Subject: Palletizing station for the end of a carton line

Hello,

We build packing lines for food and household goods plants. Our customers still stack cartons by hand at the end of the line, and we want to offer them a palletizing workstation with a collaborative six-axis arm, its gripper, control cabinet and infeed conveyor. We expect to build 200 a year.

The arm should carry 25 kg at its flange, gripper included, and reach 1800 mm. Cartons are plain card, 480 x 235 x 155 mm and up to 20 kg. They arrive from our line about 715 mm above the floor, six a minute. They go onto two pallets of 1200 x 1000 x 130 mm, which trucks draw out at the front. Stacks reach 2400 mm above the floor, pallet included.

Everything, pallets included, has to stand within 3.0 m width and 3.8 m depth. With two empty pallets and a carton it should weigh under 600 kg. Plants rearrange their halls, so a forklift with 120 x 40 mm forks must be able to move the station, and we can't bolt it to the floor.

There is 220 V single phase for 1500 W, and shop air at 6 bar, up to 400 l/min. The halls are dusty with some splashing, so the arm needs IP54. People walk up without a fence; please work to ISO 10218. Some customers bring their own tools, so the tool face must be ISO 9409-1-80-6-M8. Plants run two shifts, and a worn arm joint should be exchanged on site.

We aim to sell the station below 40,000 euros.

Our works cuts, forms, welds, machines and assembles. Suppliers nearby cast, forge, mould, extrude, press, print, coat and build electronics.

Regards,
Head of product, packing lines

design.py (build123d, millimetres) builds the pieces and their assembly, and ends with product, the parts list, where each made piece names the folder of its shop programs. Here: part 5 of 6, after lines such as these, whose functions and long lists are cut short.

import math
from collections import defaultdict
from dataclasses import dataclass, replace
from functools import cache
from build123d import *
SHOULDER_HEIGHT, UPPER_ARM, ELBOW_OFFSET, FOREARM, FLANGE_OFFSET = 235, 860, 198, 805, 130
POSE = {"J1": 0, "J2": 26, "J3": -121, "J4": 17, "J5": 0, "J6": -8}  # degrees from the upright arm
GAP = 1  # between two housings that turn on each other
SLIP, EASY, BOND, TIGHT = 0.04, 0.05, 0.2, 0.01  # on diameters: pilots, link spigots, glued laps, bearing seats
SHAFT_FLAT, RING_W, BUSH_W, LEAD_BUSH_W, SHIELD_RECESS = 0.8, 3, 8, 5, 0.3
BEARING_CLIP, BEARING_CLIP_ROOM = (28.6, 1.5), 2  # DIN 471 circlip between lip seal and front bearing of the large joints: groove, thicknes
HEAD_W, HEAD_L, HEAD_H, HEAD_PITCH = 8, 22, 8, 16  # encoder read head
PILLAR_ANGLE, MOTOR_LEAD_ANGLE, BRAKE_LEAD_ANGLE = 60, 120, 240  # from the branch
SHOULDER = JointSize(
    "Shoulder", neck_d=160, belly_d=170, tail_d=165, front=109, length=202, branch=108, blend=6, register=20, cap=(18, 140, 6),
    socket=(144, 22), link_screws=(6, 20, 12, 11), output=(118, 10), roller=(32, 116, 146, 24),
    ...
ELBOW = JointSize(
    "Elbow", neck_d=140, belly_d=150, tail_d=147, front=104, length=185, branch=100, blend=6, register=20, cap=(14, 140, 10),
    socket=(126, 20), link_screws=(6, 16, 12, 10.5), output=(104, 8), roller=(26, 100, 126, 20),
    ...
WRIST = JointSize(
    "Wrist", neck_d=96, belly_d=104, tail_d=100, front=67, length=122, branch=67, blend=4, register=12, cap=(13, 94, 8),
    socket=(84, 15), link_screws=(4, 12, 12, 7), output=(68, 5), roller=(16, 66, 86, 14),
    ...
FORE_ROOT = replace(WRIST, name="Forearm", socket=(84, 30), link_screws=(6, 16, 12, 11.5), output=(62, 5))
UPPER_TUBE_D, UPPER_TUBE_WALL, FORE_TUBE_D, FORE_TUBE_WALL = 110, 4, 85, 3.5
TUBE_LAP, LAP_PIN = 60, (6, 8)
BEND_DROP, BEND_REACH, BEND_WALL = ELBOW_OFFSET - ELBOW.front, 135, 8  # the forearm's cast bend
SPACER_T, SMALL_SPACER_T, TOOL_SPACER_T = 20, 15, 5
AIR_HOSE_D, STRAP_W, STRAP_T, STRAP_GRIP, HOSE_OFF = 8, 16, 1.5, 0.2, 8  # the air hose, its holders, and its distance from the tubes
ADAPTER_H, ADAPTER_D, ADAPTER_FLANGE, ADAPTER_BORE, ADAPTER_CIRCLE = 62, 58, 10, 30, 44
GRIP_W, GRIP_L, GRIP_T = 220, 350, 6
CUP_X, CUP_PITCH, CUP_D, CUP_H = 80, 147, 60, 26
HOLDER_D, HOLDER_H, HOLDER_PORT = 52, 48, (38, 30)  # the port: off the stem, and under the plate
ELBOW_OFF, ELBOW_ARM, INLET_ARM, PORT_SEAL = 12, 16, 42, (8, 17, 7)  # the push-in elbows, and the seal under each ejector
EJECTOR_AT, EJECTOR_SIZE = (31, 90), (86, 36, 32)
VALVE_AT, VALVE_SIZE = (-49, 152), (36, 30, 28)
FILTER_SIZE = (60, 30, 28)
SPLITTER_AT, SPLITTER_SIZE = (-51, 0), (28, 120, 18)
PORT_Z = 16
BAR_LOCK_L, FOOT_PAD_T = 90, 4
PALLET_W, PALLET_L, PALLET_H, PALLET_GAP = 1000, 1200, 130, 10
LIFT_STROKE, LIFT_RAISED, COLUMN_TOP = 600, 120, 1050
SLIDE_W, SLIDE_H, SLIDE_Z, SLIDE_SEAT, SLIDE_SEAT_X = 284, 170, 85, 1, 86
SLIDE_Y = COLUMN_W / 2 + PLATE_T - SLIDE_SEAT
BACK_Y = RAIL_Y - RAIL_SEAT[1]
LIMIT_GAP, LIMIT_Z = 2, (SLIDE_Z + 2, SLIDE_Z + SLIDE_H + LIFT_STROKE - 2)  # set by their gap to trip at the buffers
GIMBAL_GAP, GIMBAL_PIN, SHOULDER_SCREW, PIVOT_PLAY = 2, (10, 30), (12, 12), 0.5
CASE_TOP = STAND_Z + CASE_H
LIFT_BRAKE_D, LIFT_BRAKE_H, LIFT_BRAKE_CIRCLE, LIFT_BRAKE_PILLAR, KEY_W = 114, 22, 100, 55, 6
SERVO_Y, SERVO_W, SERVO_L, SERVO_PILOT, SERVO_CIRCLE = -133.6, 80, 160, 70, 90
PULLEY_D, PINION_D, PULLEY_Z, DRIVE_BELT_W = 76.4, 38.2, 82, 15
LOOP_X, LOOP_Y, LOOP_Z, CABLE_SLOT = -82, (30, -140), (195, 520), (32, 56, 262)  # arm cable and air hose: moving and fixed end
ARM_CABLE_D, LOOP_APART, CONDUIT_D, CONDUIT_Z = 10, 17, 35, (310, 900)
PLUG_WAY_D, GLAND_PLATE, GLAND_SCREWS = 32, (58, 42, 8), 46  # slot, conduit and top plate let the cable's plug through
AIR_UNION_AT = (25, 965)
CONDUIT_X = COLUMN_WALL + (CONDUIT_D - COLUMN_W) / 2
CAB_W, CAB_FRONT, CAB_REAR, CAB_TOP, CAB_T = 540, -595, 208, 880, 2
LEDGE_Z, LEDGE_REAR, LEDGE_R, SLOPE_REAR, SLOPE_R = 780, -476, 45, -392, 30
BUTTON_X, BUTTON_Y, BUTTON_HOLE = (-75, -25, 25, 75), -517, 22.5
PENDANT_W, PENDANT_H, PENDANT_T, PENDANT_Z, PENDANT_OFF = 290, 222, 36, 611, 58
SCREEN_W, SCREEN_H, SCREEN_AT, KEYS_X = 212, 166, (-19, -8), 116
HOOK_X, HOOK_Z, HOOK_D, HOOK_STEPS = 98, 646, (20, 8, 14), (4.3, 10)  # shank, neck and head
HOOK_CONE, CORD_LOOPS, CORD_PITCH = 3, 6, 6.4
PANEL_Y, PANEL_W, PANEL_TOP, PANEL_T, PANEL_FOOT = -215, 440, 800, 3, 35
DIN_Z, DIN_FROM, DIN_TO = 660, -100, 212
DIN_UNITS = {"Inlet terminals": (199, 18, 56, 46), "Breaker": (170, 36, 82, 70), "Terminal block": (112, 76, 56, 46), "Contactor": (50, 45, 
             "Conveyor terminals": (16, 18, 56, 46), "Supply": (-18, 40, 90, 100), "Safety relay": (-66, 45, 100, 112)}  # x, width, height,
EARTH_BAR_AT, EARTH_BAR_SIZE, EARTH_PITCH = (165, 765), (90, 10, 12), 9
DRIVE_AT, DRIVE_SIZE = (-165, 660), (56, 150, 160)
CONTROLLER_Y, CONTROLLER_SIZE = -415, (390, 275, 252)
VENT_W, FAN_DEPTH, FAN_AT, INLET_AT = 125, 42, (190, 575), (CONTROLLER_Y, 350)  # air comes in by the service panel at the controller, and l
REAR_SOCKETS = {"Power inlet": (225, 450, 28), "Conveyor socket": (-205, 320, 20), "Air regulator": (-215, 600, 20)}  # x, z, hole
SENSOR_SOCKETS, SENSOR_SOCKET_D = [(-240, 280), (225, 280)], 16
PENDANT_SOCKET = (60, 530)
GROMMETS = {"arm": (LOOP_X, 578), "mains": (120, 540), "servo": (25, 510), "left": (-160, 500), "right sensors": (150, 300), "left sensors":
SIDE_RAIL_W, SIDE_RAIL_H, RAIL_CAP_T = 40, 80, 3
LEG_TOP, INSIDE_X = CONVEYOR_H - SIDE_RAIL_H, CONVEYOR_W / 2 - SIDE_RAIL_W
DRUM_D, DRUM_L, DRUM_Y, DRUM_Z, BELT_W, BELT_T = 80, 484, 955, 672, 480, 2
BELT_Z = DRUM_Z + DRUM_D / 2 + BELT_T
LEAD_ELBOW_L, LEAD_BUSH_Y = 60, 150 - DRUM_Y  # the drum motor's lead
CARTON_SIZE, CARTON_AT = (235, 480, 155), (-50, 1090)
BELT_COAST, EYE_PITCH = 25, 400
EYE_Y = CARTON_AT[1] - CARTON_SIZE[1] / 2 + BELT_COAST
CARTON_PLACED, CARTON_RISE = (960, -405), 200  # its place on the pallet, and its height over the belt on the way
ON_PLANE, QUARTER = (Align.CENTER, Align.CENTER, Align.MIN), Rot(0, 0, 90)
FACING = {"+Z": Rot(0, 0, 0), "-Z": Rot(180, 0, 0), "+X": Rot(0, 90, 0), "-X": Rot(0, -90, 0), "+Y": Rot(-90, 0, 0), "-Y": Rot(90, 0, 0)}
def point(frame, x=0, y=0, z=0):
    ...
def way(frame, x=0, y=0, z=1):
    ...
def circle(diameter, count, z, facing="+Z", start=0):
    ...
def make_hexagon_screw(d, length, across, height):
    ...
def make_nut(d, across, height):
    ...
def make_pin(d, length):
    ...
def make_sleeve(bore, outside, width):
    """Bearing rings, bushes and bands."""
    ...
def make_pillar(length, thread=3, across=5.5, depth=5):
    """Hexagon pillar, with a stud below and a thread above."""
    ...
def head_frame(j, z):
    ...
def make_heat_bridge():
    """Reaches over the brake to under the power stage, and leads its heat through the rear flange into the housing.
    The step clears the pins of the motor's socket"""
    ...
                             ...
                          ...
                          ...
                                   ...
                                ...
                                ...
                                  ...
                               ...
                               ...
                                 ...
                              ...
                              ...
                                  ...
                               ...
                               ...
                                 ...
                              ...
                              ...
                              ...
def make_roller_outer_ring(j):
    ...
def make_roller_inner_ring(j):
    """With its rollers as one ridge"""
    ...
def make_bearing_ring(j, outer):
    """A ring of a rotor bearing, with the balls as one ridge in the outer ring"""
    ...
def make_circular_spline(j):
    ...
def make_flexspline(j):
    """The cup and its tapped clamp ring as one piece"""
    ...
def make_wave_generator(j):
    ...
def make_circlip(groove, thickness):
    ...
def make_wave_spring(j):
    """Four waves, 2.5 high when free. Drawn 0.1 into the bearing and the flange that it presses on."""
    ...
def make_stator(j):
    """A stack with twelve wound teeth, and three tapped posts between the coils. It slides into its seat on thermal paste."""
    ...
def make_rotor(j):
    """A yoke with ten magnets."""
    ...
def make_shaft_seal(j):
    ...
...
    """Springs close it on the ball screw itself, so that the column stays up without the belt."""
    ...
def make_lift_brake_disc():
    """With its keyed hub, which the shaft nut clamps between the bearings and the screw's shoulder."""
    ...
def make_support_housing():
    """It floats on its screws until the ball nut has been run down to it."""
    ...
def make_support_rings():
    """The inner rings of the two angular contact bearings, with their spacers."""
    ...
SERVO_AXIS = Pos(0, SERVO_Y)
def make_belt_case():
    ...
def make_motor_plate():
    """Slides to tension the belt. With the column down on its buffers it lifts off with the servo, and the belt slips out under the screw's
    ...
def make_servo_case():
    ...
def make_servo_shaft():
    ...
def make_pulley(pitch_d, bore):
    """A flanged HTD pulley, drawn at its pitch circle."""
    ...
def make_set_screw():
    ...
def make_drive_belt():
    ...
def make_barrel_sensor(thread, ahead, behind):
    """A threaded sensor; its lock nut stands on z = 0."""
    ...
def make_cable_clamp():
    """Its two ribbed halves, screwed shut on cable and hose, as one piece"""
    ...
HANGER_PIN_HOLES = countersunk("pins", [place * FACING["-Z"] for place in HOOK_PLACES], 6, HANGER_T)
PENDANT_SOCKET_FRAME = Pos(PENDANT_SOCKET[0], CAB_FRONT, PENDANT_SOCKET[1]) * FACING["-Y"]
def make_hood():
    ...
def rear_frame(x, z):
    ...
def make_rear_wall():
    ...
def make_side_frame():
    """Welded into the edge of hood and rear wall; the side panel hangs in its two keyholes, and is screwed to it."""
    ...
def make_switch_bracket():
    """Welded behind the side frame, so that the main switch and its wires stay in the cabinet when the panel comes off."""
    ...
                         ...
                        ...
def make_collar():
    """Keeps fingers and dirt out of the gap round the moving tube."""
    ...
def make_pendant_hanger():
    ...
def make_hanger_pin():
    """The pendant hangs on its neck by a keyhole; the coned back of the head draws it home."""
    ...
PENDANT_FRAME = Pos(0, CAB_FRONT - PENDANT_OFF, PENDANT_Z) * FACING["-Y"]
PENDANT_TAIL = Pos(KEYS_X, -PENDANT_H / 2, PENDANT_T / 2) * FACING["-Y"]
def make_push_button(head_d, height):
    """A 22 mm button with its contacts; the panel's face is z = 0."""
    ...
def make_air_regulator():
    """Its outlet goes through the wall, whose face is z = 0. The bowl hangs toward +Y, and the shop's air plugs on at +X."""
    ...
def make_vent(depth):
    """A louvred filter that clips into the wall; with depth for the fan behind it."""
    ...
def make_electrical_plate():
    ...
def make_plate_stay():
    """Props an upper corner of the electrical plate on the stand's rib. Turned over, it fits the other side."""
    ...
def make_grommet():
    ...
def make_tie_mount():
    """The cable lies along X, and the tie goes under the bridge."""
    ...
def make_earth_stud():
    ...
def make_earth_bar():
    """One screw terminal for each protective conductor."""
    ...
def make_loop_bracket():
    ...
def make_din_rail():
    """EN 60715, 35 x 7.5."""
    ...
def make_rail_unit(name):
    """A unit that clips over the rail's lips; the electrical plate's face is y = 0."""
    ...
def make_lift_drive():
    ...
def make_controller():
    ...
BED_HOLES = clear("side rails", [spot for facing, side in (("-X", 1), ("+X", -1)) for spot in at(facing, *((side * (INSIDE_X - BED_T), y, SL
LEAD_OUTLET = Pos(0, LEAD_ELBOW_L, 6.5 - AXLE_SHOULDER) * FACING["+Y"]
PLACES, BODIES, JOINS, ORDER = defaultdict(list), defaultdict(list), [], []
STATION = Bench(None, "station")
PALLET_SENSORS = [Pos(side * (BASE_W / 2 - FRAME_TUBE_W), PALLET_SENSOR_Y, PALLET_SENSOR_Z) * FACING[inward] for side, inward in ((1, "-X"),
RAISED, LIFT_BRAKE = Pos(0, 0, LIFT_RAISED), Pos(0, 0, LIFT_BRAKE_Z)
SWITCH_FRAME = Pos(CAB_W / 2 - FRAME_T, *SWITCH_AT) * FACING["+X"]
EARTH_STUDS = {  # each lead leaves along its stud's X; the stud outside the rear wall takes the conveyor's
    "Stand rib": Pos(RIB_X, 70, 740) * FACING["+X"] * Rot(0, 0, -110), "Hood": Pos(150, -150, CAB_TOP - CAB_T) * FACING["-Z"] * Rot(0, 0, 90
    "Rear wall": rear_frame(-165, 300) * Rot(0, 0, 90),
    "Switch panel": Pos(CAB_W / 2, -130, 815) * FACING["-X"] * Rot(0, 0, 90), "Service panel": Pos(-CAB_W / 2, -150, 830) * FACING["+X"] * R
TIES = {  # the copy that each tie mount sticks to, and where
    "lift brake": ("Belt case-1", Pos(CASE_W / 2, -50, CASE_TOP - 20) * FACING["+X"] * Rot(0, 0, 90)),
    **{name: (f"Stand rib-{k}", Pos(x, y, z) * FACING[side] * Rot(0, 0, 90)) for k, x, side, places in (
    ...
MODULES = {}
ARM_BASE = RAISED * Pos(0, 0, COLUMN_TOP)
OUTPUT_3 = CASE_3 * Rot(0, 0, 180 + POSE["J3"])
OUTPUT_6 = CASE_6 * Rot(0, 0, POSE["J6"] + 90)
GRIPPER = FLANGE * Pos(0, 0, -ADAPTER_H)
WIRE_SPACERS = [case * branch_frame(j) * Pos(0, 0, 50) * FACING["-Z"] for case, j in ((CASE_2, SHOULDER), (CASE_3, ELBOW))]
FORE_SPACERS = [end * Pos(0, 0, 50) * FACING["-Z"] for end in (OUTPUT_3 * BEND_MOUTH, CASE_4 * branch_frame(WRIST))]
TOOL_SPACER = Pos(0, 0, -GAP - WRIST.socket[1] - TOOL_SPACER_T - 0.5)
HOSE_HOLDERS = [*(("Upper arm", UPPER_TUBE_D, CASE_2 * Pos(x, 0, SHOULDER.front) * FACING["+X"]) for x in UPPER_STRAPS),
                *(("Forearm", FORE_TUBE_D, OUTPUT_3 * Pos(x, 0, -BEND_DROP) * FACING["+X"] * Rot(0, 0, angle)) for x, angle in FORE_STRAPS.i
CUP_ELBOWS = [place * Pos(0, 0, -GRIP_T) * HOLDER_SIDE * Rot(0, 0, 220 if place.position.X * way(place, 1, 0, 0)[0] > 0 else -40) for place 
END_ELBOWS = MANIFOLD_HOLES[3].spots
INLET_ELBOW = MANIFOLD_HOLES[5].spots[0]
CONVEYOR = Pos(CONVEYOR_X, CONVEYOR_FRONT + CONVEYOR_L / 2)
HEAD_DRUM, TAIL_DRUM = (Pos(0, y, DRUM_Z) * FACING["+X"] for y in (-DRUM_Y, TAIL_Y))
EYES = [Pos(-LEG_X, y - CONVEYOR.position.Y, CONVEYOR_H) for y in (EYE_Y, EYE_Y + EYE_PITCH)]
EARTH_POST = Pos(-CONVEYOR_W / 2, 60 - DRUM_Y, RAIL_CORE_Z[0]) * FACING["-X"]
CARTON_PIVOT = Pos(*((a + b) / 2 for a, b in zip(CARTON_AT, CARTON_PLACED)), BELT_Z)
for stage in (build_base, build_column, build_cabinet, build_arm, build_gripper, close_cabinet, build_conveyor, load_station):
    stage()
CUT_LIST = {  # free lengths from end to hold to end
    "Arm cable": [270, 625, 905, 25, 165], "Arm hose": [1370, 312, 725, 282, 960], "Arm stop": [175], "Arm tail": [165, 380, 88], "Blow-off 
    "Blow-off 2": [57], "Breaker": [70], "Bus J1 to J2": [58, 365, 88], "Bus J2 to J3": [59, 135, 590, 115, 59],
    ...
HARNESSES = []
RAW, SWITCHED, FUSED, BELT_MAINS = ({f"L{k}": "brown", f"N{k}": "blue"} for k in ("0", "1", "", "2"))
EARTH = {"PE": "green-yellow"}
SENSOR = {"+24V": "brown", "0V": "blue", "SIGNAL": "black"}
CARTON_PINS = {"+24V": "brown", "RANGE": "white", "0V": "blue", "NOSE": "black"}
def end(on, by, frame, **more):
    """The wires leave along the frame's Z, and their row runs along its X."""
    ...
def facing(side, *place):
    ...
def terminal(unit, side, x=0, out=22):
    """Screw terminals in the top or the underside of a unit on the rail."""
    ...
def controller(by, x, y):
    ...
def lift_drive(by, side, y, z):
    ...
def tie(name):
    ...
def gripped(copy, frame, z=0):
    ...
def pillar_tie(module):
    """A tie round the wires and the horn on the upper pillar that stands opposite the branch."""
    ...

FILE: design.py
ARM_HOLDS = {**{name: gripped(f"Wire spacer-{k}", frame, SPACER_T / 2) for k, (name, frame) in enumerate(zip(("root", "neck"), WIRE_SPACERS), 1)},
             **{name: gripped(f"Small wire spacer-{k}", frame, SMALL_SPACER_T / 2) for k, (name, frame) in enumerate(zip(("near", "far"), FORE_SPACERS), 1)},
             "tool": gripped("Tool wire spacer-1", OUTPUT_6 * TOOL_SPACER, TOOL_SPACER_T / 2),
             **{f"{axis} notch": gripped(module["grommet"], module["case"] * notch_frame(module["size"])) for axis, module in MODULES.items()},
             **{f"{axis} pillar": pillar_tie(module) for axis, module in MODULES.items()}}


def led(frame, *points):
    return [point(frame, *p) for p in points]


def harness(name, after, ends, runs, holds=None, cover=None, dressed=False, **contents):
    """Each run is a list of ends, holds and points; the free lengths are filled in from the cut list."""
    lengths = iter(CUT_LIST.get(name, ()))
    runs = [[word for stop in run[:-1] for word in ((stop, next(lengths, 0)) if isinstance(stop, str) else (list(stop),))] + run[-1:] for run in runs]
    covers = cover if isinstance(cover, list) else [cover] * len(runs)
    ways = [{word: value for word, value in (("cover", each), ("dressed", dressed)) if value} for each in covers]
    HARNESSES.append({"name": name, "after": after, "ends": ends, "holds": holds or {}, "runs": [{"via": run, **laid} if laid else run for run, laid in zip(runs, ways)], **contents})


def wires(size, amps, colours, a="a", b="b", first=(1, 1)):
    return [[net, f"{a}.{first[0] + k}", f"{b}.{first[1] + k}", f"{size} {colour}", amps] for k, (net, colour) in enumerate(colours.items())]


def cable(kind, amps, colours, a="a", b="b", first=(1, 1)):
    cores = [[net, str(first[0] + k), str(first[1] + k), colour, amps] for k, (net, colour) in enumerate(colours.items())]
    return {"kind": f"{len(cores)}x{kind}", "from": a, "to": b, "cores": cores}


def link(name, after, a, b, contents, *via, cover=None):
    """Wires, a cable or a hose from one unit to another; via has points, and the names of tie mounts and of holds in the arm."""
    holds = {stop: ARM_HOLDS.get(stop) or tie(stop) for stop in via if isinstance(stop, str)}
    harness(name, after, {"a": a, "b": b}, [["a", *via, "b"]], holds, cover, **{"cables": [contents]} if isinstance(contents, dict) else {"wires": contents})


def tube_link(name, after, a, b, contents, first, last):
    """Wires that are loose in the joints at both ends, and braided between the two spacers of a link tube."""
    holds = {stop: ARM_HOLDS[stop] for stop in first + last if isinstance(stop, str)}
    harness(name, after, {"a": a, "b": b}, [["a", *first], [first[-1], last[0]], [*last, "b"]], holds, [None, "braid", None], wires=contents)


BUS_PINS = {"Large": {"+48V": (1, 2, 3), "GND": (6, 7, 8), "CANH": (4,), "CANL": (9,), "TOOL": (5,)},
            "Small": {"+48V": (1, 2), "GND": (5, 6), "CANH": (3,), "CANL": (7,), "TOOL": (4,)},
            "Tool": {"+48V": (), "GND": (3,), "CANH": (2,), "CANL": (4,), "TOOL": (1,)}}
BUS_COLOURS = {"+48V": "red", "GND": "black", "CANH": "yellow", "CANL": "green", "TOOL": "orange"}
LIGHT_NETS = {"CANH": 0.1, "CANL": 0.1, "TOOL": 1}  # amps


def bus(kinds, gauge, amps, a="a"):
    """Power and CAN between two sizes of plug; amps are those of one wire."""
    names = {"Tool": {"TOOL": "TOOL>+48V"}, "Small": {"+48V": "FUSED>+48V"}, "Large": {}}[kinds[1]]
    return [[names.get(net, net), f"{a}.{p}", f"b.{q}", f"AWG{26 if net in LIGHT_NETS else gauge} silicone {colour}", LIGHT_NETS.get(net, amps)]
            for net, colour in BUS_COLOURS.items() for p, q in zip(*(BUS_PINS[kind][net] for kind in kinds))]


def header(axis, ref, **more):
    return {"board": MODULES[axis]["board"], "ref": ref, **more}


def bus_plug(axis, ref, **more):
    """Its housing goes on once the wires are through the hollow shaft. The contacts are Mini-Fit Plus HCS, or Micro-Fit for AWG18 and AWG20."""
    large = MODULES[axis]["size"].kind == "Large" and ref != "J6"
    keyed = "J1 and J2 are wired alike, and may be exchanged" if large else "held at notch and pillar, each lead reaches only its own socket"
    return header(axis, ref, **{"fitted_in_place": True, "amps": 10 if large else 7, "keyed": keyed} | more)


def hollow_way(axis):
    """From the output flange through the lined shaft, in a slack bow to the tie on the pillar, and on to the plug."""
    j, case = MODULES[axis]["size"], MODULES[axis]["case"]
    bow, tail = {"Large": ([(-8, 14, 30), (-32, 28, 32)], [(-36, -26, 33), (-14, -36, 38)]), "Small": ([(-4, 10, 21), (-18, 21, 23)], [(-22, -16, 24), (-9, -24, 27)])}[j.kind]
    board = case * Pos(0, 0, j.board_z)
    return [*led(case, (0, 0, -j.output[1]), (0, 0, j.tube_to / 2), (0, 0, j.tube_to + 4)), *led(board, *bow), f"{axis} pillar", *led(board, *tail)]


def branch_way(axis):
    """From J2 down through the grommet in the board's notch, and out by the window into the branch."""
    j, case = MODULES[axis]["size"], MODULES[axis]["case"]
    rim, high = j.board[0] / 2, {"Large": 35, "Small": 26}[j.kind]
    wall = j.rear[0] / 2
    return [point(case, 0.74 * rim, 0, j.board_z + high), f"{axis} notch", *led(case, (wall + 2, 0, j.rear_to + 4), ((wall + j.branch - j.output[1]) / 2, 0, j.front + 8))]


def loop_lanes(lane):
    """The y of the lift loop's moving and fixed leg: the cable is the outer lane (1), the hose the inner (-1)."""
    return LOOP_Y[0] + lane * LOOP_APART / 2, LOOP_Y[1] - lane * LOOP_APART / 2


def loop_clamps(lane):
    moving, fixed = loop_lanes(lane)
    return {"fixed": gripped("Cable clamp-2", Pos(LOOP_X, fixed, LOOP_Z[1])), "moving": gripped("Cable clamp-1", RAISED * Pos(LOOP_X, moving, LOOP_Z[0]))}


def lift_loop(lane):
    """From the fixed clamp round the loop, in by the lift tube's slot and up its conduit."""
    y, _ = loop_lanes(lane)
    return ["fixed", (LOOP_X, sum(LOOP_Y) / 2, 160 - lane * LOOP_APART / 2), "moving", *led(RAISED, (-66, y, CABLE_SLOT[2]), *((CONDUIT_X, y, z) for z in CONDUIT_Z))]


def wire_arm():
    for axis, module in MODULES.items():
        j, case = module["size"], module["case"]
        motor, brake, encoder = {"Large": ((-15, 47, 41), (-20, -46, 17), (-30, -9, 19)), "Small": ((-7, 31, 27), (-10, -31, 17), (-21, -9, 18))}[j.kind]
        (gauge, amps, _), (phases, first) = j.leads, {"Large": ("WUV", 2), "Small": ("UVW", 1)}[j.kind]
        contacts = {"amps": 23} if gauge == 12 else {}  # Mega-Fit contacts for AWG12
        board = case * Pos(0, 0, j.board_z)
        outlet = lambda angle, z: case * circle(2 * j.lead_r, 1, z, start=angle)[0] * QUARTER
        link(f"{axis} motor", module["board"], end(module["stator"], "lead", outlet(MOTOR_LEAD_ANGLE, j.stack_to + j.motor[3])), header(axis, "J3", fitted_in_place=True, **contacts),
             wires(f"AWG{gauge} silicone", amps, {p: {"U": "red", "V": "white", "W": "black"}[p] for p in phases}, first=(1, first)),
             point(outlet(MOTOR_LEAD_ANGLE, j.board_z + 8)), point(board, *motor))
        link(f"{axis} brake", module["board"], end(module["brake"], "lead", outlet(BRAKE_LEAD_ANGLE, j.rear_to + 7)), header(axis, "J4"),
             wires("AWG26 silicone", 0.25, {"+48V": "red", "BRAKE": "blue"}), point(board, *brake))
        link(f"{axis} encoders", module["board"], end(module["head"], "lead", case * head_frame(j, j.brake_to + HEAD_H)), header(axis, "J5"),
             wires("AWG28 silicone", 0.05, {"+3V3": "red", "GND": "black", "SCK": "yellow", "MISO": "green", "CS1": "white", "CS2": "blue"}), point(board, *encoder))

    # The arm cable comes ready-made, and is drawn up the open column by its small plug. That meets the arm's tail in the foot:
    # both are drawn out through the bay's window to be joined or parted. The contacts are Mini-Fit Plus HCS.
    pair = ARM_BASE * Pos(0, 45, 40)
    inline = lambda side, other: {"by": "Mini-Fit 2x5", "body": "column", "at": point(pair), "out": [side, 0, 0], "row": [0, 0, 1], "mates": other, "amps": 10, "after": "@arm"}
    harness("Arm cable", "Controller-1",
            {"a": controller("M23 9", LOOP_X, -335), "b": inline(1, "Arm tail.a"), "strip": {"by": "strip", "body": "column", "at": point(ARM_BASE, 0, 0, 33), "along": [0, 0, 1]}},
            [["a", (LOOP_X, -290, 575), (LOOP_X, PANEL_Y, GROMMETS["arm"][1]), *lift_loop(1), point(RAISED, 0, 0, 1010), "gland", "strip"],
             ["strip", *led(ARM_BASE, (18, -8, 60), (52, 5, 48), (50, 38, 40)), "b"]],
            loop_clamps(1) | {"gland": gripped("Cable gland-1", ARM_BASE, GLAND_PLATE[2]) | {"after": "Cable gland-1"}},
            cables=[{"kind": "9x1.5 screened robot cable", "d": ARM_CABLE_D, "from": "a", "to": "strip",
                     "cores": [[net, str(pin), str(pin), colour + " 0.25 mm2" * (net in LIGHT_NETS), LIGHT_NETS.get(net, 10)]
                               for net, colour in BUS_COLOURS.items() for pin in BUS_PINS["Large"][net]]}],
            wires=bus(("Large", "Large"), 16, 10, "strip"))
    # Through each joint the wires lie loose, so that each twists by itself; only the CAN pair is laid up. They are held on both sides of it.
    large, small = ("Large", "Large"), ("Small", "Small")
    link("Arm tail", "@J1", inline(-1, "Arm cable.b"), bus_plug("J1", "J1"), bus(large, 16, 10),
         *led(ARM_BASE, (-50, 30, 42), (-50, -20, 60)), "foot", *led(ARM_BASE, (28, -28, 78), (14, -4, 90)), *hollow_way("J1"))
    link("Bus J1 to J2", "@J2", bus_plug("J1", "J2"), bus_plug("J2", "J1"), bus(large, 16, 10), *branch_way("J1"), *hollow_way("J2"))
    # The wires of upper arm and forearm are drawn through their tubes on the bench, and the slit spacers are closed round them.
    tube_link("Bus J2 to J3", "Wire spacer-2", bus_plug("J2", "J2", after="@upper arm tube"), bus_plug("J3", "J2", after="@J3"), bus(large, 16, 10),
              [*branch_way("J2"), "root"], ["neck", *branch_way("J3")[::-1]])
    tube_link("Bus J3 to J4", "Small wire spacer-2", bus_plug("J3", "J6", after="@forearm tube", amps=8.5), bus_plug("J4", "J2", after="@J4", amps=8.5), bus(small, 18, 6.5),
              [*hollow_way("J3")[::-1], *led(OUTPUT_3 * Pos(0, 0, -BEND_DROP), (15, 0, 35), (BEND_REACH - 30, 0, 0)), "near"], ["far", *branch_way("J4")[::-1]])
    for a, b, amps in (("J4", "J5", 4.3), ("J5", "J6", 2.2)):
        link(f"Bus {a} to {b}", f"@{b}", bus_plug(a, "J1"), bus_plug(b, "J2"), bus(small, 20, amps), *hollow_way(a)[::-1], *branch_way(b)[::-1])
    link("Bus J6 to tool", "@tool head", bus_plug("J6", "J1"), {"board": "Tool board-1", "ref": "J1", "after": "Tool board-1"},
         bus(("Small", "Tool"), 24, 1), *hollow_way("J6")[::-1], "tool")


TOOL_PINS = [("+24V", "red"), ("+24V", "pink"), ("GND", "blue"), ("BLOW", "brown"), ("VALVE", "white"), ("VACUUM", "grey"), ("RS485A", "green"), ("RS485B", "yellow")]
HOSE = {"kind": "PU hose 6x4 black", "d": 6, "from": "a", "to": "b"}


def wire_gripper():
    socket, splitter, last = OUTPUT_6 * TOOL_SOCKET_THREAD.spots[0], GRIPPER * Pos(*SPLITTER_AT, SPLITTER_SIZE[2] / 2), "Suction cup-1"
    port = lambda side, x, y, z=0, **more: end("Splitter box-1", "M8 3", splitter * facing(side, x, y, z), keyed="numbered ports", **more)
    fitting = lambda on, frame: end(on, "fitting", GRIPPER * frame)
    outlet, (half_w, half_l, half_h) = facing("+X", ELBOW_ARM, 0, ELBOW_OFF), (size / 2 for size in SPLITTER_SIZE)
    link("Tool socket", "@tool flange", end("Tool socket-1", "lead", socket * facing("-Z", 0, 0, -10) * QUARTER), {"board": "Tool board-1", "ref": "J2"},
         [[net, f"a.{k}", f"b.{k}", f"AWG26 PTFE {colour}", 0.4] for k, (net, colour) in enumerate(TOOL_PINS, 1)])
    link("Gripper cable", last, end("Tool socket-1", "M8 8", socket * Pos(0, 0, 9) * QUARTER, exit=way(GRIPPER, 0, 0, -1)), end("Splitter box-1", "lead", splitter * Pos(0, 34, half_h)),
         {"kind": "8x0.25 cable", "from": "a", "to": "b", "cores": [[net, str(k), str(k), colour, 0.4] for k, (net, colour) in enumerate(TOOL_PINS, 1)]})
    link("Vacuum switch", last, port("-X", -half_w, -42, exit=way(GRIPPER, 0, -1, 0)), end("Vacuum sensor-1", "lead", GRIPPER * MANIFOLD_HOLES[2].spots[0] * Pos(0, 0, 28)),
         cable("0.14 cable", 0.05, {"+24V": "brown", "GND": "blue", "VACUUM": "black"}), *led(GRIPPER, (-CUP_X, -88, -4), (-CUP_X + 4, -66, -22)))
    for k, (side, toward, away) in enumerate(((-1, "-Y", "+Y"), (1, "+Y", "-Y")), 1):
        ejector, valve, air_filter = (GRIPPER_BLOCKS[name][1][k - 1] for name in ("Ejector", "Air valve", "Air filter"))
        link(f"Blow-off {k}", last, port("+X", half_w, side * 44), end(f"Ejector-{k}", "lead", GRIPPER * ejector * facing(away, 3, -side * EJECTOR_SIZE[1] / 2, half_h)),
             cable("0.25 cable", 0.1, {"+24V": "brown", "BLOW": "blue"}))
        link(f"Valve {k}", last, port(toward, -8, side * half_l), end(f"Air valve-{k}", "lead", GRIPPER * valve * facing(away, -11, -side * VALVE_SIZE[1] / 2, half_h)),
             cable("0.25 cable", 0.1, {"+24V": "brown", "VALVE": "blue"}))
        link(f"Ejector hose {k}", last, fitting(f"Air valve-{k}", valve * facing(away, 0, -side * VALVE_SIZE[1] / 2, PORT_Z)),
             fitting(f"Ejector-{k}", ejector * facing("-X", -EJECTOR_SIZE[0] / 2, 0, PORT_Z)), HOSE)
        link(f"Filter hose {k}", last, fitting(f"End elbow-{k}", END_ELBOWS[k - 1] * outlet), fitting(f"Air filter-{k}", air_filter * facing("+X", FILTER_SIZE[0] / 2, 0, PORT_Z)),
             HOSE, *led(GRIPPER, (50, side * 187, -8), (58, side * 168, 14)))
    for k, (elbow, spot) in enumerate(zip(CUP_ELBOWS, MANIFOLD_HOLES[1].spots), 1):
        link(f"Cup hose {k}", last, fitting(f"Cup fitting-{k}", spot * Pos(0, 0, 15)), fitting(f"Cup elbow-{k}", elbow * outlet), HOSE)


def through(name, aside=0, above=0):
    """Two points that lead a cable forward through a grommet of the electrical plate."""
    x, z = GROMMETS[name]
    return (x + aside, PANEL_Y + 14, z + above), (x + aside, PANEL_Y - 8, z + above)


PLATE_STEP, SHELL_STEP = "@electrical plate", "Filter fan-1"
INLET, OUTLET, AIR_INLET = (rear_frame(x, z) for x, z, _ in REAR_SOCKETS.values())


def inside(socket, frame):
    return end(socket, "lead" if "Signal" in socket else "solder", frame * facing("-Z", 0, 0, -14))


def earth_ring(host):
    stud = EARTH_STUDS[host]
    return end(f"Earth stud-{list(EARTH_STUDS).index(host) + 1}", "ring M5", stud * Pos(0, 0, 1) * FACING["+X"]) | {"row": way(stud)}


def wire_mains():
    plate, shell, block = PLATE_STEP, SHELL_STEP, "Terminal block"
    switch = lambda x: end("Main switch-1", "ferrule", SWITCH_FRAME * facing("-Z", x, 0, -45) * QUARTER, pitch=8)
    link("Mains", shell, inside("Power inlet-1", INLET), terminal("Inlet terminals", "-Z"),
         {"kind": "3x1.5 cable", "from": "a", "to": "b", "cores": [[net, a, b, colour, 10] for (net, colour), a, b in zip((RAW | EARTH).items(), "124", "123")]},
         "mains", (175, -110, 505), *through("mains", 0, -4), (150, -275, 545), (195, -245, 580))
    link("Main switch in", shell, terminal("Inlet terminals", "+Z", -3), switch(5), wires("1.5 mm2", 10, RAW), (192, -265, 745), (160, -320, 720), cover="orange sleeve")
    link("Main switch out", shell, switch(-5), terminal("Breaker", "+Z", 0, 35), wires("1.5 mm2", 10, SWITCHED), (160, -350, 745), (165, -285, 770), cover="sleeve")
    link("Breaker", plate, terminal("Breaker", "-Z", 0, 35), terminal(block, "-Z", 27), wires("1.5 mm2", 10, FUSED), (155, -243, 597))
    link("Controller mains", "Controller-1", terminal(block, "-Z", -4), controller("C13", 97, -335), cable("1.5 cable", 7, FUSED | EARTH), (100, -285, 570))
    link("Lift drive mains", plate, terminal(block, "+Z", 4), lift_drive("pluggable 5.08 3", "+Z", -270, DRIVE_AT[1] + DRIVE_SIZE[2] / 2), cable("1.5 cable", 4, FUSED | EARTH),
         (90, -236, 770), "drive mains", (-125, -250, 795))
    link("Supply mains", plate, terminal(block, "+Z", -22), terminal("Supply", "+Z"), wires("1.5 mm2", 0.5, FUSED | EARTH), (72, -240, 745), (0, -240, 745))
    link("Contactor in", plate, terminal(block, "-Z", -27), terminal("Contactor", "-Z", 4), wires("1.5 mm2", 0.6, FUSED), (70, -237, 603))
    link("Contactor out", plate, terminal("Contactor", "+Z", -4), terminal("Conveyor terminals", "+Z", -3), wires("1.5 mm2", 0.6, BELT_MAINS), (30, -246, 717))
    link("Conveyor socket", shell, inside("Conveyor socket-1", OUTLET), terminal("Conveyor terminals", "-Z"), cable("1.5 cable", 0.6, BELT_MAINS | EARTH),
         "conveyor", (-180, -140, 470), *through("left", -6, -6), (-120, -250, 500), (-20, -245, 545))

    for k, (name, step, side, far, via) in enumerate((
            ("conveyor terminals", plate, "-Z", terminal("Conveyor terminals", "+Z", 6), [(40, -225, 727), (115, -222, 722)]),
            ("service panel", shell, "+Z", earth_ring("Service panel"), [(100, -255, 820), (-180, -262, 835), (-250, -225, 830)]),
            ("terminal block", plate, "-Z", terminal(block, "+Z", 30), []),
            ("hood", shell, "+Z", earth_ring("Hood"), [(158, -218, 850)]),
            ("stand", shell, "+Z", earth_ring("Stand rib"), [(176, -195, 840), (180, -40, 795)]),
            ("switch panel", shell, "+Z", earth_ring("Switch panel"), [(187, -200, 840), (215, -110, 830), (245, -75, 820)]),
            ("inlet", plate, "-Z", terminal("Inlet terminals", "+Z", 6), []))):
        clamp = Pos(EARTH_BAR_AT[0] + (k - 3) * EARTH_PITCH, PANEL_Y - 7, EARTH_BAR_AT[1]) * FACING[side] * Pos(0, 0, EARTH_BAR_SIZE[1] / 2)
        link(f"Earth {name}", step, end("Earth bar-1", "ferrule", clamp), far, [["PE", "a.1", "b.1", "2.5 mm2 green-yellow"]], *via)

    bush = CONVEYOR * Pos(-INSIDE_X, LEAD_BUSH_Y, DRUM_Z)
    harness("Drum motor", "@conveyor",
            {"a": end("Drum motor axle-1", "lead", CONVEYOR * HEAD_DRUM * LEAD_OUTLET),
             "b": end("Conveyor socket-1", "M12 power 3", OUTLET * Pos(0, 0, 16), fitted_in_place=True),
             "frame": end("Earth post-1", "ring M5", CONVEYOR * EARTH_POST * Pos(0, 0, 4) * FACING["+X"]) | {"row": way(EARTH_POST)}, "cabinet": earth_ring("Rear wall")},
            [["a", *led(bush, (24, -45, 0), (20, -10, 0)), "bush", (-365, 795, 655), (-368, 690, 615), "motor high", "motor low", (-310, 560, 245), (-220, 420, 250), "b"],
             ["frame", (-362, 690, 610), (-360, 645, 590), "motor high"], ["motor low", (-300, 565, 232), (-200, 420, 228), (-168, 250, 232), "cabinet"]],
            {name: tie(name) for name in ("motor high", "motor low")} | {"bush": gripped("Rail bush-1", bush * FACING["-X"], SIDE_RAIL_W / 2)},
            cables=[cable("0.75 cable", 0.6, BELT_MAINS | EARTH)], wires=[["PE", "frame.1", "cabinet.1", "4 mm2 green-yellow"]])


def relay_front(z):
    x, _, _, depth = DIN_UNITS["Safety relay"]
    return end("Safety relay-1", "ferrule", facing("-Y", x, PANEL_Y - depth, DIN_Z + z), pitch=4)

def button(copy, x, pitch=6):
    return end(copy, "ferrule", facing("-Z", x, BUTTON_Y, LEDGE_Z - 42), pitch=pitch)


PENDANT_SIGNALS = {"+24V": "brown", "0V": "blue", "DATA+": "green", "DATA-": "yellow", "ENABLE11": "white", "ENABLE12": "grey", "ENABLE21": "pink", "ENABLE22": "red"}
PENDANT_STOP_NETS = {"STOP1": "black", "S12": "violet", "STOP2": "orange", "S22": "white"}


def wire_controls():
    plate, shell, drive_front = PLATE_STEP, SHELL_STEP, PANEL_Y - DRIVE_SIZE[1]
    channels = lambda name: {f"{name}{k}": colour for k, colour in ((11, "brown"), (12, "white"), (21, "blue"), (22, "black"))}
    link("Relay supply", plate, terminal("Supply", "-Z", -6, 60), terminal("Safety relay", "-Z", 14, 60), wires("0.5 mm2", 0.3, {"+24V": "red", "0V": "blue"}), (-38, -275, 592))
    link("Fan", shell, end("Filter fan-1", "lead", rear_frame(*FAN_AT) * facing("-Z", VENT_W / 2 - 1, 0, -FAN_DEPTH)), terminal("Supply", "-Z", 8, 45),
         cable("0.5 cable", 0.2, {"+24V": "red", "0V": "blue"}), "fan", (172, -100, 552), *through("mains", -3, 8), (60, -268, 555))
    chain = [("S11", "relay.1", "stop.1"), ("STOP1", "stop.2", "a.9"), ("S12", "a.10", "relay.2"),
             ("S21", "relay.3", "stop.3"), ("STOP2", "stop.4", "a.11"), ("S22", "a.12", "relay.4")]
    x = PENDANT_SOCKET[0]
    harness("Stop chain", shell,
            {"a": inside("Signal socket-3", PENDANT_SOCKET_FRAME), "b": controller("M12 8", x, -470), "stop": button("Stop button-1", BUTTON_X[3], 4), "relay": relay_front(-14)},
            [["a", "low fork", (x, -500, 545), "b"], ["low fork", "high fork", "stop"], ["high fork", (30, -480, 690), (-50, -410, 650), "relay"]],
            {"low fork": {"at": [x, CAB_FRONT + 45, PENDANT_SOCKET[1]], "along": [0, 1, 0]}, "high fork": {"at": [x, BUTTON_Y, 640], "along": [0, 0, 1]}}, "twisted",
            wires=wires("0.25 mm2", 0.5, PENDANT_SIGNALS) + [[net, a, b, "0.25 mm2 yellow", 0.1] for net, a, b in chain])
    mirror_contact = end("Contactor-1", "ferrule", facing("-Y", DIN_UNITS["Contactor"][0], PANEL_Y - DIN_UNITS["Contactor"][3], DIN_Z), pitch=6)
    harness("Reset", shell, {"button": button("Start button-3", BUTTON_X[2]), "relay": relay_front(0), "contactor": mirror_contact},
            [["button", (15, -480, 705), "fork", "relay"], ["fork", "contactor"]], {"fork": {"at": [0, -420, 690], "along": [0, 1, 0]}},
            wires=[[net, a, b, "0.5 mm2 violet", 0.05] for net, a, b in (("S33", "relay.1", "button.1"), ("RESET", "button.2", "contactor.1"), ("S34", "contactor.2", "relay.2"))])
    link("Arm stop", "Controller-1", terminal("Safety relay", "-Z", 0, 88), controller("pluggable 3.81 8", -25, -390),
         cable("0.25 cable", 0.2, channels("ARM") | {"HALT1": "green", "HALT2": "yellow", "RUN": "grey", "0V": "pink"}))
    link("Lift stop", plate, relay_front(14), lift_drive("pluggable 3.81 4", "-Y", drive_front, DIN_Z + 30), cable("0.5 cable", 0.1, channels("STO")), (-110, -420, 682))
    link("Contactor coil", plate, terminal("Safety relay", "+Z", 12, 55), terminal("Contactor", "+Z", -12, 52), wires("0.5 mm2", 0.2, {"COIL": "grey", "0V": "blue"}), (-8, -270, 738))
    link("Lift bus", "Controller-1", lift_drive("RJ45", "-Y", drive_front, DIN_Z - 50), controller("RJ45", -160, -460), {"kind": "Cat6", "d": 6, "from": "a", "to": "b"})
    buttons, x = {f"button {k}": button(f"Start button-{k}", x) for k, x in enumerate(BUTTON_X[:2], 1)}, sum(BUTTON_X[:2]) / 2
    harness("Start buttons", shell, {"a": controller("pluggable 5.08 4", x, BUTTON_Y), **buttons}, [["a", "fork"], *(["fork", key] for key in buttons)],
            {"fork": {"at": [x, BUTTON_Y, LEDGE_Z - 140], "along": [0, 0, 1]}},
            wires=[wire for k, key in enumerate(buttons) for wire in wires("0.5 mm2", 0.05, {"+24V": "red", f"START{k + 1}": "white"}, "a", key, (2 * k + 1, 1))])

    # The pendant's 4 m cord hangs in loops on the hanger pins, behind the pendant.
    half, top, bottom = PENDANT_W / 2 - 8, HOOK_Z + HOOK_D[0] / 2 + 4, PENDANT_SOCKET[1] + 30
    corners = [(half, top), (-half, top), (-half, bottom), (half, bottom)] * CORD_LOOPS
    hank = [(x, CAB_FRONT - PENDANT_OFF + 4 + k * CORD_PITCH / 4, z) for k, (x, z) in enumerate(corners[:-2])]
    harness("Pendant", "Service panel-1",
            {"a": end("Pendant case-1", "lead", PENDANT_FRAME * PENDANT_TAIL * Pos(0, 0, 18)), "b": end("Signal socket-3", "M12 12", PENDANT_SOCKET_FRAME * Pos(0, 0, 12) * QUARTER, exit=[-1, 0, 0])},
            [["a", (KEYS_X, -671, 440), (half, -615, 440), (half, -640, bottom), *hank, (-half, hank[-1][1], PENDANT_SOCKET[1]), "b"]], dressed=True,
            cables=[cable("0.14 cable", 0.5, PENDANT_SIGNALS | PENDANT_STOP_NETS)])


def wire_lift():
    drive_bottom = DRIVE_AT[1] - DRIVE_SIZE[2] / 2
    servo = SERVO_AXIS * Pos(0, 0, CASE_TOP + SERVO_L + 12)
    link("Servo power", "Controller-1", end("Servo case-1", "M17 6", servo * Pos(18, 0)), lift_drive("pluggable 5.08 6", "-Z", -315, drive_bottom) | {"fitted_in_place": True},
         cable("0.75 screened cable", 4, {"U": "red", "V": "white", "W": "black", "PE": "green-yellow", "BRAKE+": "brown", "BRAKE-": "blue"}),
         (25, -138, 450), *through("servo", 6), (-20, -295, 508), (-110, -303, 508))
    link("Servo encoder", "Controller-1", end("Servo case-1", "M12 8", servo * Pos(-18, 0)), lift_drive("M12 8", "-Z", -280, drive_bottom),
         cable("0.25 screened cable", 0.2, {"+5V": "red", "0V": "black", "DATA+": "blue", "DATA-": "white"}), (0, -138, 450), *through("servo", -6), (-30, -278, 503), (-110, -280, 498))
    link("Lift brake", "Controller-1", end("Lift brake body-1", "lead", LIFT_BRAKE * facing("-Z", LIFT_BRAKE_CIRCLE / 2, 0, 0) * QUARTER),
         lift_drive("pluggable 3.81 2", "-Z", -350, drive_bottom) | {"fitted_in_place": True}, cable("0.25 cable", 0.5, {"HOLD+": "brown", "HOLD-": "blue"}),
         (52, 0, 150), (68, -12, 128), "lift brake", (85, -110, 160), (60, -150, 460), *through("servo", 0, 9), (-20, -325, 530), (-120, -372, 520))
    harness("Limit switches", "Controller-1",
            {"b": lift_drive("pluggable 3.81 6", "-Z", -250, drive_bottom) | {"fitted_in_place": True},
             **{key: end(f"Limit switch-{k}", "M8 3", facing("+Y", 0, BACK_Y + 24, z), exit=[0, 0, 3 - 2 * k])
                for k, (key, z) in enumerate(zip(("low", "high"), LIMIT_Z), 1)}},
            [["low", (-10, 160, 230), (-40, 158, 520), "limits"], ["high", (-40, 158, 620), "limits"],
             ["limits", (-170, 150, 570), "limits ahead", (-170, -140, 520), *through("left", 6, -2), "b"]], {name: tie(name) for name in ("limits", "limits ahead")},
            cables=[cable("0.25 cable", 0.05, SENSOR, "low"), cable("0.25 cable", 0.05, SENSOR, "high", first=(1, 4))])


def wire_sensors():
    for k, (side, hand, sensor) in enumerate(zip((1, -1), ("right", "left"), PALLET_SENSORS), 1):
        x, z = GROMMETS[f"{hand} sensors"]
        plug = lambda by, above: end("Controller-1", by, facing("+Y", x, CONTROLLER_Y + CONTROLLER_SIZE[1] / 2, z + above), keyed="numbered sockets")
        link(f"Pallet sensor {hand}", "Controller-1", end(f"Pallet sensor-{k}", "lead", sensor * Pos(0, 0, 8)), plug("M8 3", -8), cable("0.25 cable", 0.05, SENSOR),
             (side * 162, -170, 165), (x, -165, 255), *through(f"{hand} sensors", 0, -7))
        link(f"Carton socket {hand}", SHELL_STEP, inside(f"Signal socket-{3 - k}", rear_frame(*SENSOR_SOCKETS[2 - k])), plug("M8 4", 8), cable("0.25 cable", 0.1, CARTON_PINS),
             f"{hand} sensors", *through(f"{hand} sensors", 0, 7))
    # Both leads are moulded into one twin-cable plug.
    eyes = {signal: end(f"Carton sensor-{k}", "lead", CONVEYOR * eye * facing("-X", -10, 0, 9)) for k, (signal, eye) in enumerate(zip(("NOSE", "RANGE"), EYES), 1)}
    harness("Carton sensors", f"Tie mount-{len(TIES)}", eyes | {"b": end("Signal socket-1", "M12 4", rear_frame(*SENSOR_SOCKETS[0]) * Pos(0, 0, 12))},
            [["RANGE", (-348, EYE_Y + EYE_PITCH - 25, 715), "rail 3", "rail 2", "rail 1"], ["NOSE", (-348, EYE_Y - 25, 715), "rail 1"],
             ["rail 1", (-345, 690, 680), (-347, 664, 620), "sensor high", "sensor low", (-325, 570, 250), (-255, 400, 250), "b"]],
            {name: tie(name) for name in ("rail 1", "rail 2", "rail 3", "sensor high", "sensor low")},
            cables=[{"kind": "3x0.25 cable", "from": signal, "to": "b",
                     "cores": [[net, str(k), str(list(CARTON_PINS).index(net) + 1), colour, 0.05] for k, (net, colour) in enumerate(zip(("+24V", "0V", signal), SENSOR.values()), 1)]}
                    for signal in eyes])


def lay_air_hoses():
    hose, (moving, fixed) = {"kind": f"PU hose {AIR_HOSE_D}x6 grey", "d": AIR_HOSE_D, "from": "a", "to": "b"}, loop_lanes(-1)
    harness("Column hose", "Air union-1",
            {"a": end("Air regulator-1", "fitting", AIR_INLET * facing("-Z", 0, 0, -14)), "b": end("Air union-1", "fitting", RAISED * AIR_UNION * facing("-Z", 0, 0, -12))},
            [["a", "air", (-150, -90, 630), (LOOP_X - 8, fixed, 590), *lift_loop(-1), *led(RAISED, (-30, 10, 950), (10, 15, AIR_UNION_AT[1])), "b"]],
            loop_clamps(-1) | {"air": tie("air")}, cables=[hose])
    holds = {f"holder {k}": {"by": f"{name} hose holder-{2 - k % 2}", "at": point(frame, d / 2 + HOSE_OFF), "along": way(frame)}
             for k, (name, d, frame) in enumerate(HOSE_HOLDERS, 1)}
    # Its three loops have slack for the whole travel of J1, J3, J4 and J6, and for J2 and J5 as far as cabinet and gripper let them turn.
    harness("Arm hose", "Suction cup-1",
            {"a": end("Air union-1", "fitting", RAISED * AIR_UNION * Pos(0, 0, 16)), "b": end("Inlet elbow-1", "fitting", GRIPPER * INLET_ELBOW * facing("+X", INLET_ARM, 0, ELBOW_OFF))},
            [["a", (10, 190, 1100), (-110, 270, 1230), (-130, 220, 1420), (20, 80, 1560), "holder 1", "holder 2",
              (130, -440, 2130), (100, -430, 2250), (85, -300, 2230), "holder 3", (46, -30, 2096), "holder 4", (-60, 300, 2040), (-110, 440, 2010), (20, 545, 2060), "b"]], holds, cables=[hose])


for stage in (wire_arm, wire_gripper, wire_mains, wire_controls, wire_lift, wire_sensors, lay_air_hoses):
    stage()

# ---------------------------------------------------------------- The working cycle

TOOL_LENGTH = FLANGE_OFFSET + ADAPTER_H + GRIP_T + HOLDER_H + CUP_H
WRIST_OFFSET = WRIST.front + GAP + WRIST.branch
TOOL_ASIDE = SHOULDER.branch + GAP + SHOULDER.front - ELBOW_OFFSET + WRIST_OFFSET


def over_carton(rise, swing, lift):
    """The joints that hold the cups level on the carton, once that is raised by rise and swung toward the pallet."""
    x, y, _ = point(CARTON_PIVOT * Rot(0, 0, swing) * CARTON_PIVOT.inverse(), *CARTON_AT)
    radius = math.sqrt(x ** 2 + y ** 2 - TOOL_ASIDE ** 2)
    heading = math.degrees(math.atan2(-x, y) + math.atan2(TOOL_ASIDE, radius))
    out, up = radius - WRIST_OFFSET, BELT_Z + CARTON_SIZE[2] + rise + TOOL_LENGTH - (COLUMN_TOP + LIFT_RAISED + lift + SHOULDER_HEIGHT)
    elbow = -math.acos((out ** 2 + up ** 2 - UPPER_ARM ** 2 - FOREARM ** 2) / (2 * UPPER_ARM * FOREARM))
    shoulder = math.atan2(-out, up) - math.atan2(FOREARM * math.sin(elbow), UPPER_ARM + FOREARM * math.cos(elbow))
    angles = {"J1": heading, "J2": math.degrees(shoulder), "J3": math.degrees(elbow), "J4": -90 - math.degrees(shoulder + elbow), "J5": 0, "J6": swing - heading}
    return {"lift": lift, **{axis: round(angle - POSE[axis], 3) for axis, angle in angles.items()}}


def carry(start, goal, steps, seconds):
    """The gripper and its carton go from one (rise, swing, lift) to another."""
    stations = ([round(a + (b - a) * (k + 1) / steps, 2) for a, b in zip(start, goal)] for k in range(steps))
    return [{"move": {**over_carton(rise, swing, lift), "carton.slide": rise, "carton.turn": swing}, "seconds": round(seconds / steps, 3), "steady": True}
            for rise, swing, lift in stations]


# The lift is too slow to follow each carton. It stands still while they move, and is set once a layer.
# The show moves it after the carton, up by 100 and back, and so lasts 11.9 s; a cycle within a layer has 10.
PICKED, LIFTED, SWUNG, PLACED = (0, 0, 0), (CARTON_RISE, 0, 0), (CARTON_RISE, -180, 0), (PALLET_H - BELT_Z, -180, 0)
SHOW = [{"move": over_carton(150, 0, 0), "seconds": 1.2}, {"move": over_carton(*PICKED), "seconds": 0.5},
        *carry(PICKED, LIFTED, 4, 0.8), *carry(LIFTED, SWUNG, 12, 1.8), *carry(SWUNG, PLACED, 8, 1.4),
        {"move": over_carton(0, -180, 0), "seconds": 0.8},
        {"move": {**over_carton(600, -60, 100), "J5": 35, "conveyor": 540}, "seconds": 2.7},
        {"move": {**dict.fromkeys(("lift", *POSE), 0), "conveyor": 900}, "seconds": 2.7}]


def copies(piece, shape):
    return [frame * shape for frame in PLACES[piece]]


if __name__ == "__main__":
    assembly = Compound(children=[
        *copies("Side tube", make_side_tube()),  # Side tube
        *copies("Fork pocket", make_fork_pocket()),  # Fork pocket
        *copies("Front tube", make_front_tube()),  # Front tube
        *copies("Rear beam", make_rear_beam()),  # Rear beam
        *copies("Front tube cap", make_front_tube_cap()),  # Front tube cap
        *copies("Beam cap", make_beam_cap()),  # Beam cap
        *copies("Bar sleeve", make_bar_sleeve()),  # Bar sleeve
        *copies("Column seat", make_column_seat()),  # Column seat
        *copies("Weld nut", make_nut(16, 24, 14.8)),  # Weld nut
        *copies("Base foot", make_levelling_foot(80, 16, 72, FOOT_PAD_T)),  # Base foot
        *copies("Base foot pad", make_sleeve(0, 78, FOOT_PAD_T)),  # Base foot pad
        *copies("Base lock nut", make_nut(16, 24, 8)),  # Base lock nut
        *copies("Extension bar", make_extension_bar()),  # Extension bar
        *copies("Bar plug", make_bar_plug()),  # Bar plug
        *copies("Lock weld nut", make_nut(10, 16, 8.4)),  # Lock weld nut
        *copies("Bar lock screw", make_hexagon_screw(10, BAR_LOCK_L, 16, 6.4)),  # Bar lock screw
        *copies("Pallet sensor", make_barrel_sensor(18, 8, 45)),  # Pallet sensor
        *copies("Ball screw", make_ball_screw()),  # Ball screw
        *copies("Ball nut", make_ball_nut()),  # Ball nut
        *copies("Nut plate", make_nut_plate()),  # Nut plate
        *copies("Nut plate screw", make_shoulder_screw()),  # Nut plate screw
        *copies("Gimbal ring", make_gimbal_ring()),  # Gimbal ring
        *copies("Gimbal pin", make_pin(GIMBAL_PIN[0] + TIGHT, GIMBAL_PIN[1])),  # Gimbal pin
        *copies("Belt case", make_belt_case()),  # Belt case
        *copies("Support housing", make_support_housing()),  # Support housing
        *copies("Support rings", make_support_rings()),  # Support rings
        *copies("Brake pillar", make_pillar(LIFT_BRAKE_PILLAR, 6, 10, 10)),  # Brake pillar
        *copies("Lift brake body", make_lift_brake_body()),  # Lift brake body
        *copies("Lift brake disc", make_lift_brake_disc()),  # Lift brake disc
        *copies("Motor plate", make_motor_plate()),  # Motor plate
        *copies("Servo case", make_servo_case()),  # Servo case
        *copies("Servo shaft", make_servo_shaft()),  # Servo shaft
        *copies("Shaft nut", make_nut(20, 29, 11)),  # Shaft nut
        *copies("Screw pulley", make_pulley(PULLEY_D, 17)),  # Screw pulley
        *copies("Set screw", make_set_screw()),  # Set screw
        *copies("Servo pulley", make_pulley(PINION_D, 19)),  # Servo pulley
        *copies("Drive belt", make_drive_belt()),  # Drive belt
        *copies("Lift tube", make_lift_tube()),  # Lift tube
        *copies("Cable conduit", make_cable_conduit()),  # Cable conduit
        *copies("Slide plate", make_slide_plate()),  # Slide plate
        *copies("Slide cheek", make_slide_cheek()),  # Slide cheek
        *copies("Column cap", make_column_cap()),  # Column cap
        *copies("Carriage", make_carriage()),  # Carriage
        *copies("Stand foot", make_stand_foot()),  # Stand foot
        *copies("Stand back", make_stand_back()),  # Stand back
        *copies("Stand rib", make_stand_rib()),  # Stand rib
        *copies("Guide rail", make_guide_rail()),  # Guide rail
        *copies("Limit switch", make_barrel_sensor(12, BACK_Y - SLIDE_Y - SLIDE_SEAT - LIMIT_GAP, 24)),  # Limit switch
        *copies("Buffer", make_buffer()),  # Buffer
        *copies("Cable clamp", make_cable_clamp()),  # Cable clamp
        *copies("Stop plate", make_stop_plate()),  # Stop plate
        *copies("Deck", make_deck()),  # Deck
        *copies("Electrical plate", make_electrical_plate()),  # Electrical plate
        *copies("Earth stud", make_earth_stud()),  # Earth stud
        *copies("Earth bar", make_earth_bar()),  # Earth bar
        *copies("Nut M5", make_nut(5, 8, 4.7)),  # Nut M5
        *copies("Grommet", make_grommet()),  # Grommet
        *copies("Mounting rail", make_din_rail()),  # Mounting rail
        *copies("Breaker", make_rail_unit("Breaker")),  # Breaker
        *copies("Terminal block", make_rail_unit("Terminal block")),  # Terminal block
        *copies("Inlet terminals", make_rail_unit("Inlet terminals")),  # Inlet terminals
        *copies("Conveyor terminals", make_rail_unit("Conveyor terminals")),  # Conveyor terminals
        *copies("Contactor", make_rail_unit("Contactor")),  # Contactor
        *copies("Supply", make_rail_unit("Supply")),  # Supply
        *copies("Safety relay", make_rail_unit("Safety relay")),  # Safety relay
        *copies("Lift drive", make_lift_drive()),  # Lift drive
        *copies("Loop bracket", make_loop_bracket()),  # Loop bracket
        *copies("Plate stay", make_plate_stay()),  # Plate stay
        *copies("Tie mount", make_tie_mount()),  # Tie mount
        *copies("Controller", make_controller()),  # Controller
        *copies("Hood", make_hood()),  # Hood
        *copies("Rear wall", make_rear_wall()),  # Rear wall
        *copies("Side frame", make_side_frame()),  # Side frame
        *copies("Switch bracket", make_switch_bracket()),  # Switch bracket
        *copies("Collar plate", make_collar_plate()),  # Collar plate
        *copies("Collar ring", make_collar_ring()),  # Collar ring
        *copies("Pendant hanger", make_pendant_hanger()),  # Pendant hanger
        *copies("Hanger pin", make_hanger_pin()),  # Hanger pin
        *copies("Start button", make_push_button(29, 16)),  # Start button
        *copies("Panel nut M22", make_nut(22, 27, 4)),  # Panel nut M22
        *copies("Stop button", make_push_button(38, 22)),  # Stop button
        *copies("Power inlet", make_panel_socket(28, 14, 26, 20)),  # Power inlet
        *copies("Panel nut M28", make_nut(28, 33, 4)),  # Panel nut M28
        *copies("Conveyor socket", make_panel_socket(20, 14, 18, 16)),  # Conveyor socket
        *copies("Panel nut M20", make_nut(20, 25, 4)),  # Panel nut M20
        *copies("Signal socket", make_panel_socket(16, 14, 12, 12)),  # Signal socket
        *copies("Panel nut M16", make_nut(16, 21, 4)),  # Panel nut M16
        *copies("Filter fan", make_vent(FAN_DEPTH)),  # Filter fan
        *copies("Inlet filter", make_vent(14)),  # Inlet filter
        *copies("Collar", make_collar()),  # Collar
        *copies("Top plate", make_top_plate()),  # Top plate
        *copies("Cable gland", make_cable_gland()),  # Cable gland
        *copies("Air union", make_air_union()),  # Air union
        *copies("Air regulator", make_air_regulator()),  # Air regulator
        *copies("Foot dowel", make_pin(8, 20)),  # Foot dowel
        *copies("Arm foot", make_arm_foot()),  # Arm foot
        *copies("Shoulder housing", make_shoulder_housing()),  # Shoulder housing
        *copies("Shoulder roller outer ring", make_roller_outer_ring(SHOULDER)),  # Shoulder roller outer ring
        *copies("Shoulder roller inner ring", make_roller_inner_ring(SHOULDER)),  # Shoulder roller inner ring
        *copies("Shoulder flexspline", make_flexspline(SHOULDER)),  # Shoulder flexspline
        *copies("Shoulder wave generator", make_wave_generator(SHOULDER)),  # Shoulder wave generator
        *copies("Shoulder circular spline", make_circular_spline(SHOULDER)),  # Shoulder circular spline
        *copies("Shoulder output flange", make_shoulder_output_flange()),  # Shoulder output flange
        *copies("Shoulder output shaft", make_shoulder_output_shaft()),  # Shoulder output shaft
        *copies("Shoulder front flange", make_shoulder_front_flange()),  # Shoulder front flange
        *copies("Large shaft seal", make_shaft_seal(SHOULDER)),  # Large shaft seal
        *copies("Large circlip", make_circlip(*SHOULDER.clip)),  # Large circlip
        *copies("Bearing circlip", make_circlip(*BEARING_CLIP)),  # Bearing circlip
        *copies("Large wave spring", make_wave_spring(SHOULDER)),  # Large wave spring
        *copies("Large bearing outer ring", make_bearing_ring(SHOULDER, outer=True)),  # Large bearing outer ring
        *copies("Large bearing inner ring", make_bearing_ring(SHOULDER, outer=False)),  # Large bearing inner ring
        *copies("Shoulder stator", make_stator(SHOULDER)),  # Shoulder stator
        *copies("Shoulder motor shaft", make_shoulder_motor_shaft()),  # Shoulder motor shaft
        *copies("Shoulder rotor", make_rotor(SHOULDER)),  # Shoulder rotor
        *copies("Large tail bush", make_sleeve(SHOULDER.tube[1], SHOULDER.shaft[1] + 0.07, BUSH_W)),  # Large tail bush
        *copies("Shoulder rear flange", make_shoulder_rear_flange()),  # Shoulder rear flange
        *copies("Lead bush 16", make_sleeve(14, 16.1, LEAD_BUSH_W)),  # Lead bush 16
        *copies("Large brake body", make_brake_body(SHOULDER)),  # Large brake body
        *copies("Large brake disc", make_brake_disc(SHOULDER)),  # Large brake disc
        *copies("Large motor encoder ring", make_sleeve(SHOULDER.shaft[0] - 1, SHOULDER.ring_d, RING_W)),  # Large motor encoder ring
        *copies("Large output encoder ring", make_sleeve(SHOULDER.tube[1], SHOULDER.ring_d, RING_W)),  # Large output encoder ring
        *copies("Encoder head", make_encoder_head()),  # Encoder head
        *copies("Pillar 25", make_pillar(25)),  # Pillar 25
        *copies("Large drive board", make_large_drive_board()),  # Large drive board
        *copies("Pillar 28", make_pillar(28)),  # Pillar 28
        *copies("Pillar 37", make_pillar(37)),  # Pillar 37
        *copies("Heat bridge", make_heat_bridge()),  # Heat bridge
        *copies("Gap pad", make_gap_pad()),  # Gap pad
        *copies("Shoulder shaft liner", make_shaft_liner(SHOULDER)),  # Shoulder shaft liner
        *copies("Elbow shaft liner", make_shaft_liner(ELBOW)),  # Elbow shaft liner
        *copies("Wrist shaft liner", make_shaft_liner(WRIST)),  # Wrist shaft liner
        *copies("Large bus grommet", make_bus_grommet(SHOULDER)),  # Large bus grommet
        *copies("Small bus grommet", make_bus_grommet(WRIST)),  # Small bus grommet
        *copies("Tie horn", make_tie_horn()),  # Tie horn
        *copies("Shoulder band", make_band(SHOULDER)),  # Shoulder band
        *copies("Upper arm root", make_upper_arm_root()),  # Upper arm root
        *copies("Upper arm tube", make_upper_arm_tube()),  # Upper arm tube

        *copies("Upper arm neck", make_upper_arm_neck()),  # Upper arm neck
        *copies("Lap pin", make_pin(LAP_PIN[0] + TIGHT, LAP_PIN[1])),  # Lap pin
        *copies("Wire spacer", make_sleeve(8.5, 94, SPACER_T)),  # Wire spacer
        *copies("Small wire spacer", make_sleeve(5.5, 70, SMALL_SPACER_T)),  # Small wire spacer
        *copies("Tool wire spacer", make_sleeve(2.5, 70, TOOL_SPACER_T)),  # Tool wire spacer
        *copies("Upper arm hose holder", make_hose_holder(UPPER_TUBE_D)),  # Upper arm hose holder
        *copies("Forearm hose holder", make_hose_holder(FORE_TUBE_D)),  # Forearm hose holder
        *copies("Elbow housing", make_elbow_housing()),  # Elbow housing
        *copies("Elbow roller outer ring", make_roller_outer_ring(ELBOW)),  # Elbow roller outer ring
        *copies("Elbow roller inner ring", make_roller_inner_ring(ELBOW)),  # Elbow roller inner ring
        *copies("Elbow flexspline", make_flexspline(ELBOW)),  # Elbow flexspline
        *copies("Elbow wave generator", make_wave_generator(ELBOW)),  # Elbow wave generator
        *copies("Elbow circular spline", make_circular_spline(ELBOW)),  # Elbow circular spline
        *copies("Elbow output flange", make_elbow_output_flange()),  # Elbow output flange
        *copies("Elbow output shaft", make_elbow_output_shaft()),  # Elbow output shaft
        *copies("Elbow front flange", make_elbow_front_flange()),  # Elbow front flange
        *copies("Elbow stator", make_stator(ELBOW)),  # Elbow stator
        *copies("Elbow motor shaft", make_elbow_motor_shaft()),  # Elbow motor shaft
        *copies("Elbow rotor", make_rotor(ELBOW)),  # Elbow rotor
        *copies("Elbow rear flange", make_elbow_rear_flange()),  # Elbow rear flange
        *copies("Lead bush 12", make_sleeve(10, 12.1, LEAD_BUSH_W)),  # Lead bush 12
        *copies("Elbow band", make_band(ELBOW)),  # Elbow band
        *copies("Forearm bend", make_forearm_bend()),  # Forearm bend
        *copies("Forearm root", make_forearm_root()),  # Forearm root
        *copies("Forearm band", make_band(FORE_ROOT)),  # Forearm band
        *copies("Forearm end", make_forearm_end()),  # Forearm end
        *copies("Forearm tube", make_forearm_tube()),  # Forearm tube
        *copies("Wrist band", make_band(WRIST)),  # Wrist band
        *copies("Wrist housing", make_wrist_housing()),  # Wrist housing
        *copies("Wrist roller outer ring", make_roller_outer_ring(WRIST)),  # Wrist roller outer ring
        *copies("Wrist roller inner ring", make_roller_inner_ring(WRIST)),  # Wrist roller inner ring
        *copies("Wrist flexspline", make_flexspline(WRIST)),  # Wrist flexspline
        *copies("Wrist wave generator", make_wave_generator(WRIST)),  # Wrist wave generator
        *copies("Wrist circular spline", make_circular_spline(WRIST)),  # Wrist circular spline
        *copies("Wrist output flange", make_wrist_output_flange()),  # Wrist output flange
        *copies("Wrist output shaft", make_wrist_output_shaft()),  # Wrist output shaft
        *copies("Wrist front flange", make_wrist_front_flange()),  # Wrist front flange
        *copies("Small shaft seal", make_shaft_seal(WRIST)),  # Small shaft seal
        *copies("Small circlip", make_circlip(*WRIST.clip)),  # Small circlip
        *copies("Small wave spring", make_wave_spring(WRIST)),  # Small wave spring
        *copies("Small bearing outer ring", make_bearing_ring(WRIST, outer=True)),  # Small bearing outer ring
        *copies("Small bearing inner ring", make_bearing_ring(WRIST, outer=False)),  # Small bearing inner ring
        *copies("Wrist stator", make_stator(WRIST)),  # Wrist stator
        *copies("Wrist motor shaft", make_wrist_motor_shaft()),  # Wrist motor shaft
        *copies("Wrist rotor", make_rotor(WRIST)),  # Wrist rotor
        *copies("Small tail bush", make_sleeve(WRIST.tube[1], WRIST.shaft[1] + 0.07, BUSH_W)),  # Small tail bush
        *copies("Wrist rear flange", make_wrist_rear_flange()),  # Wrist rear flange
        *copies("Small brake body", make_brake_body(WRIST)),  # Small brake body
        *copies("Small brake disc", make_brake_disc(WRIST)),  # Small brake disc
        *copies("Small motor encoder ring", make_sleeve(WRIST.shaft[0] - 1, WRIST.ring_d, RING_W)),  # Small motor encoder ring
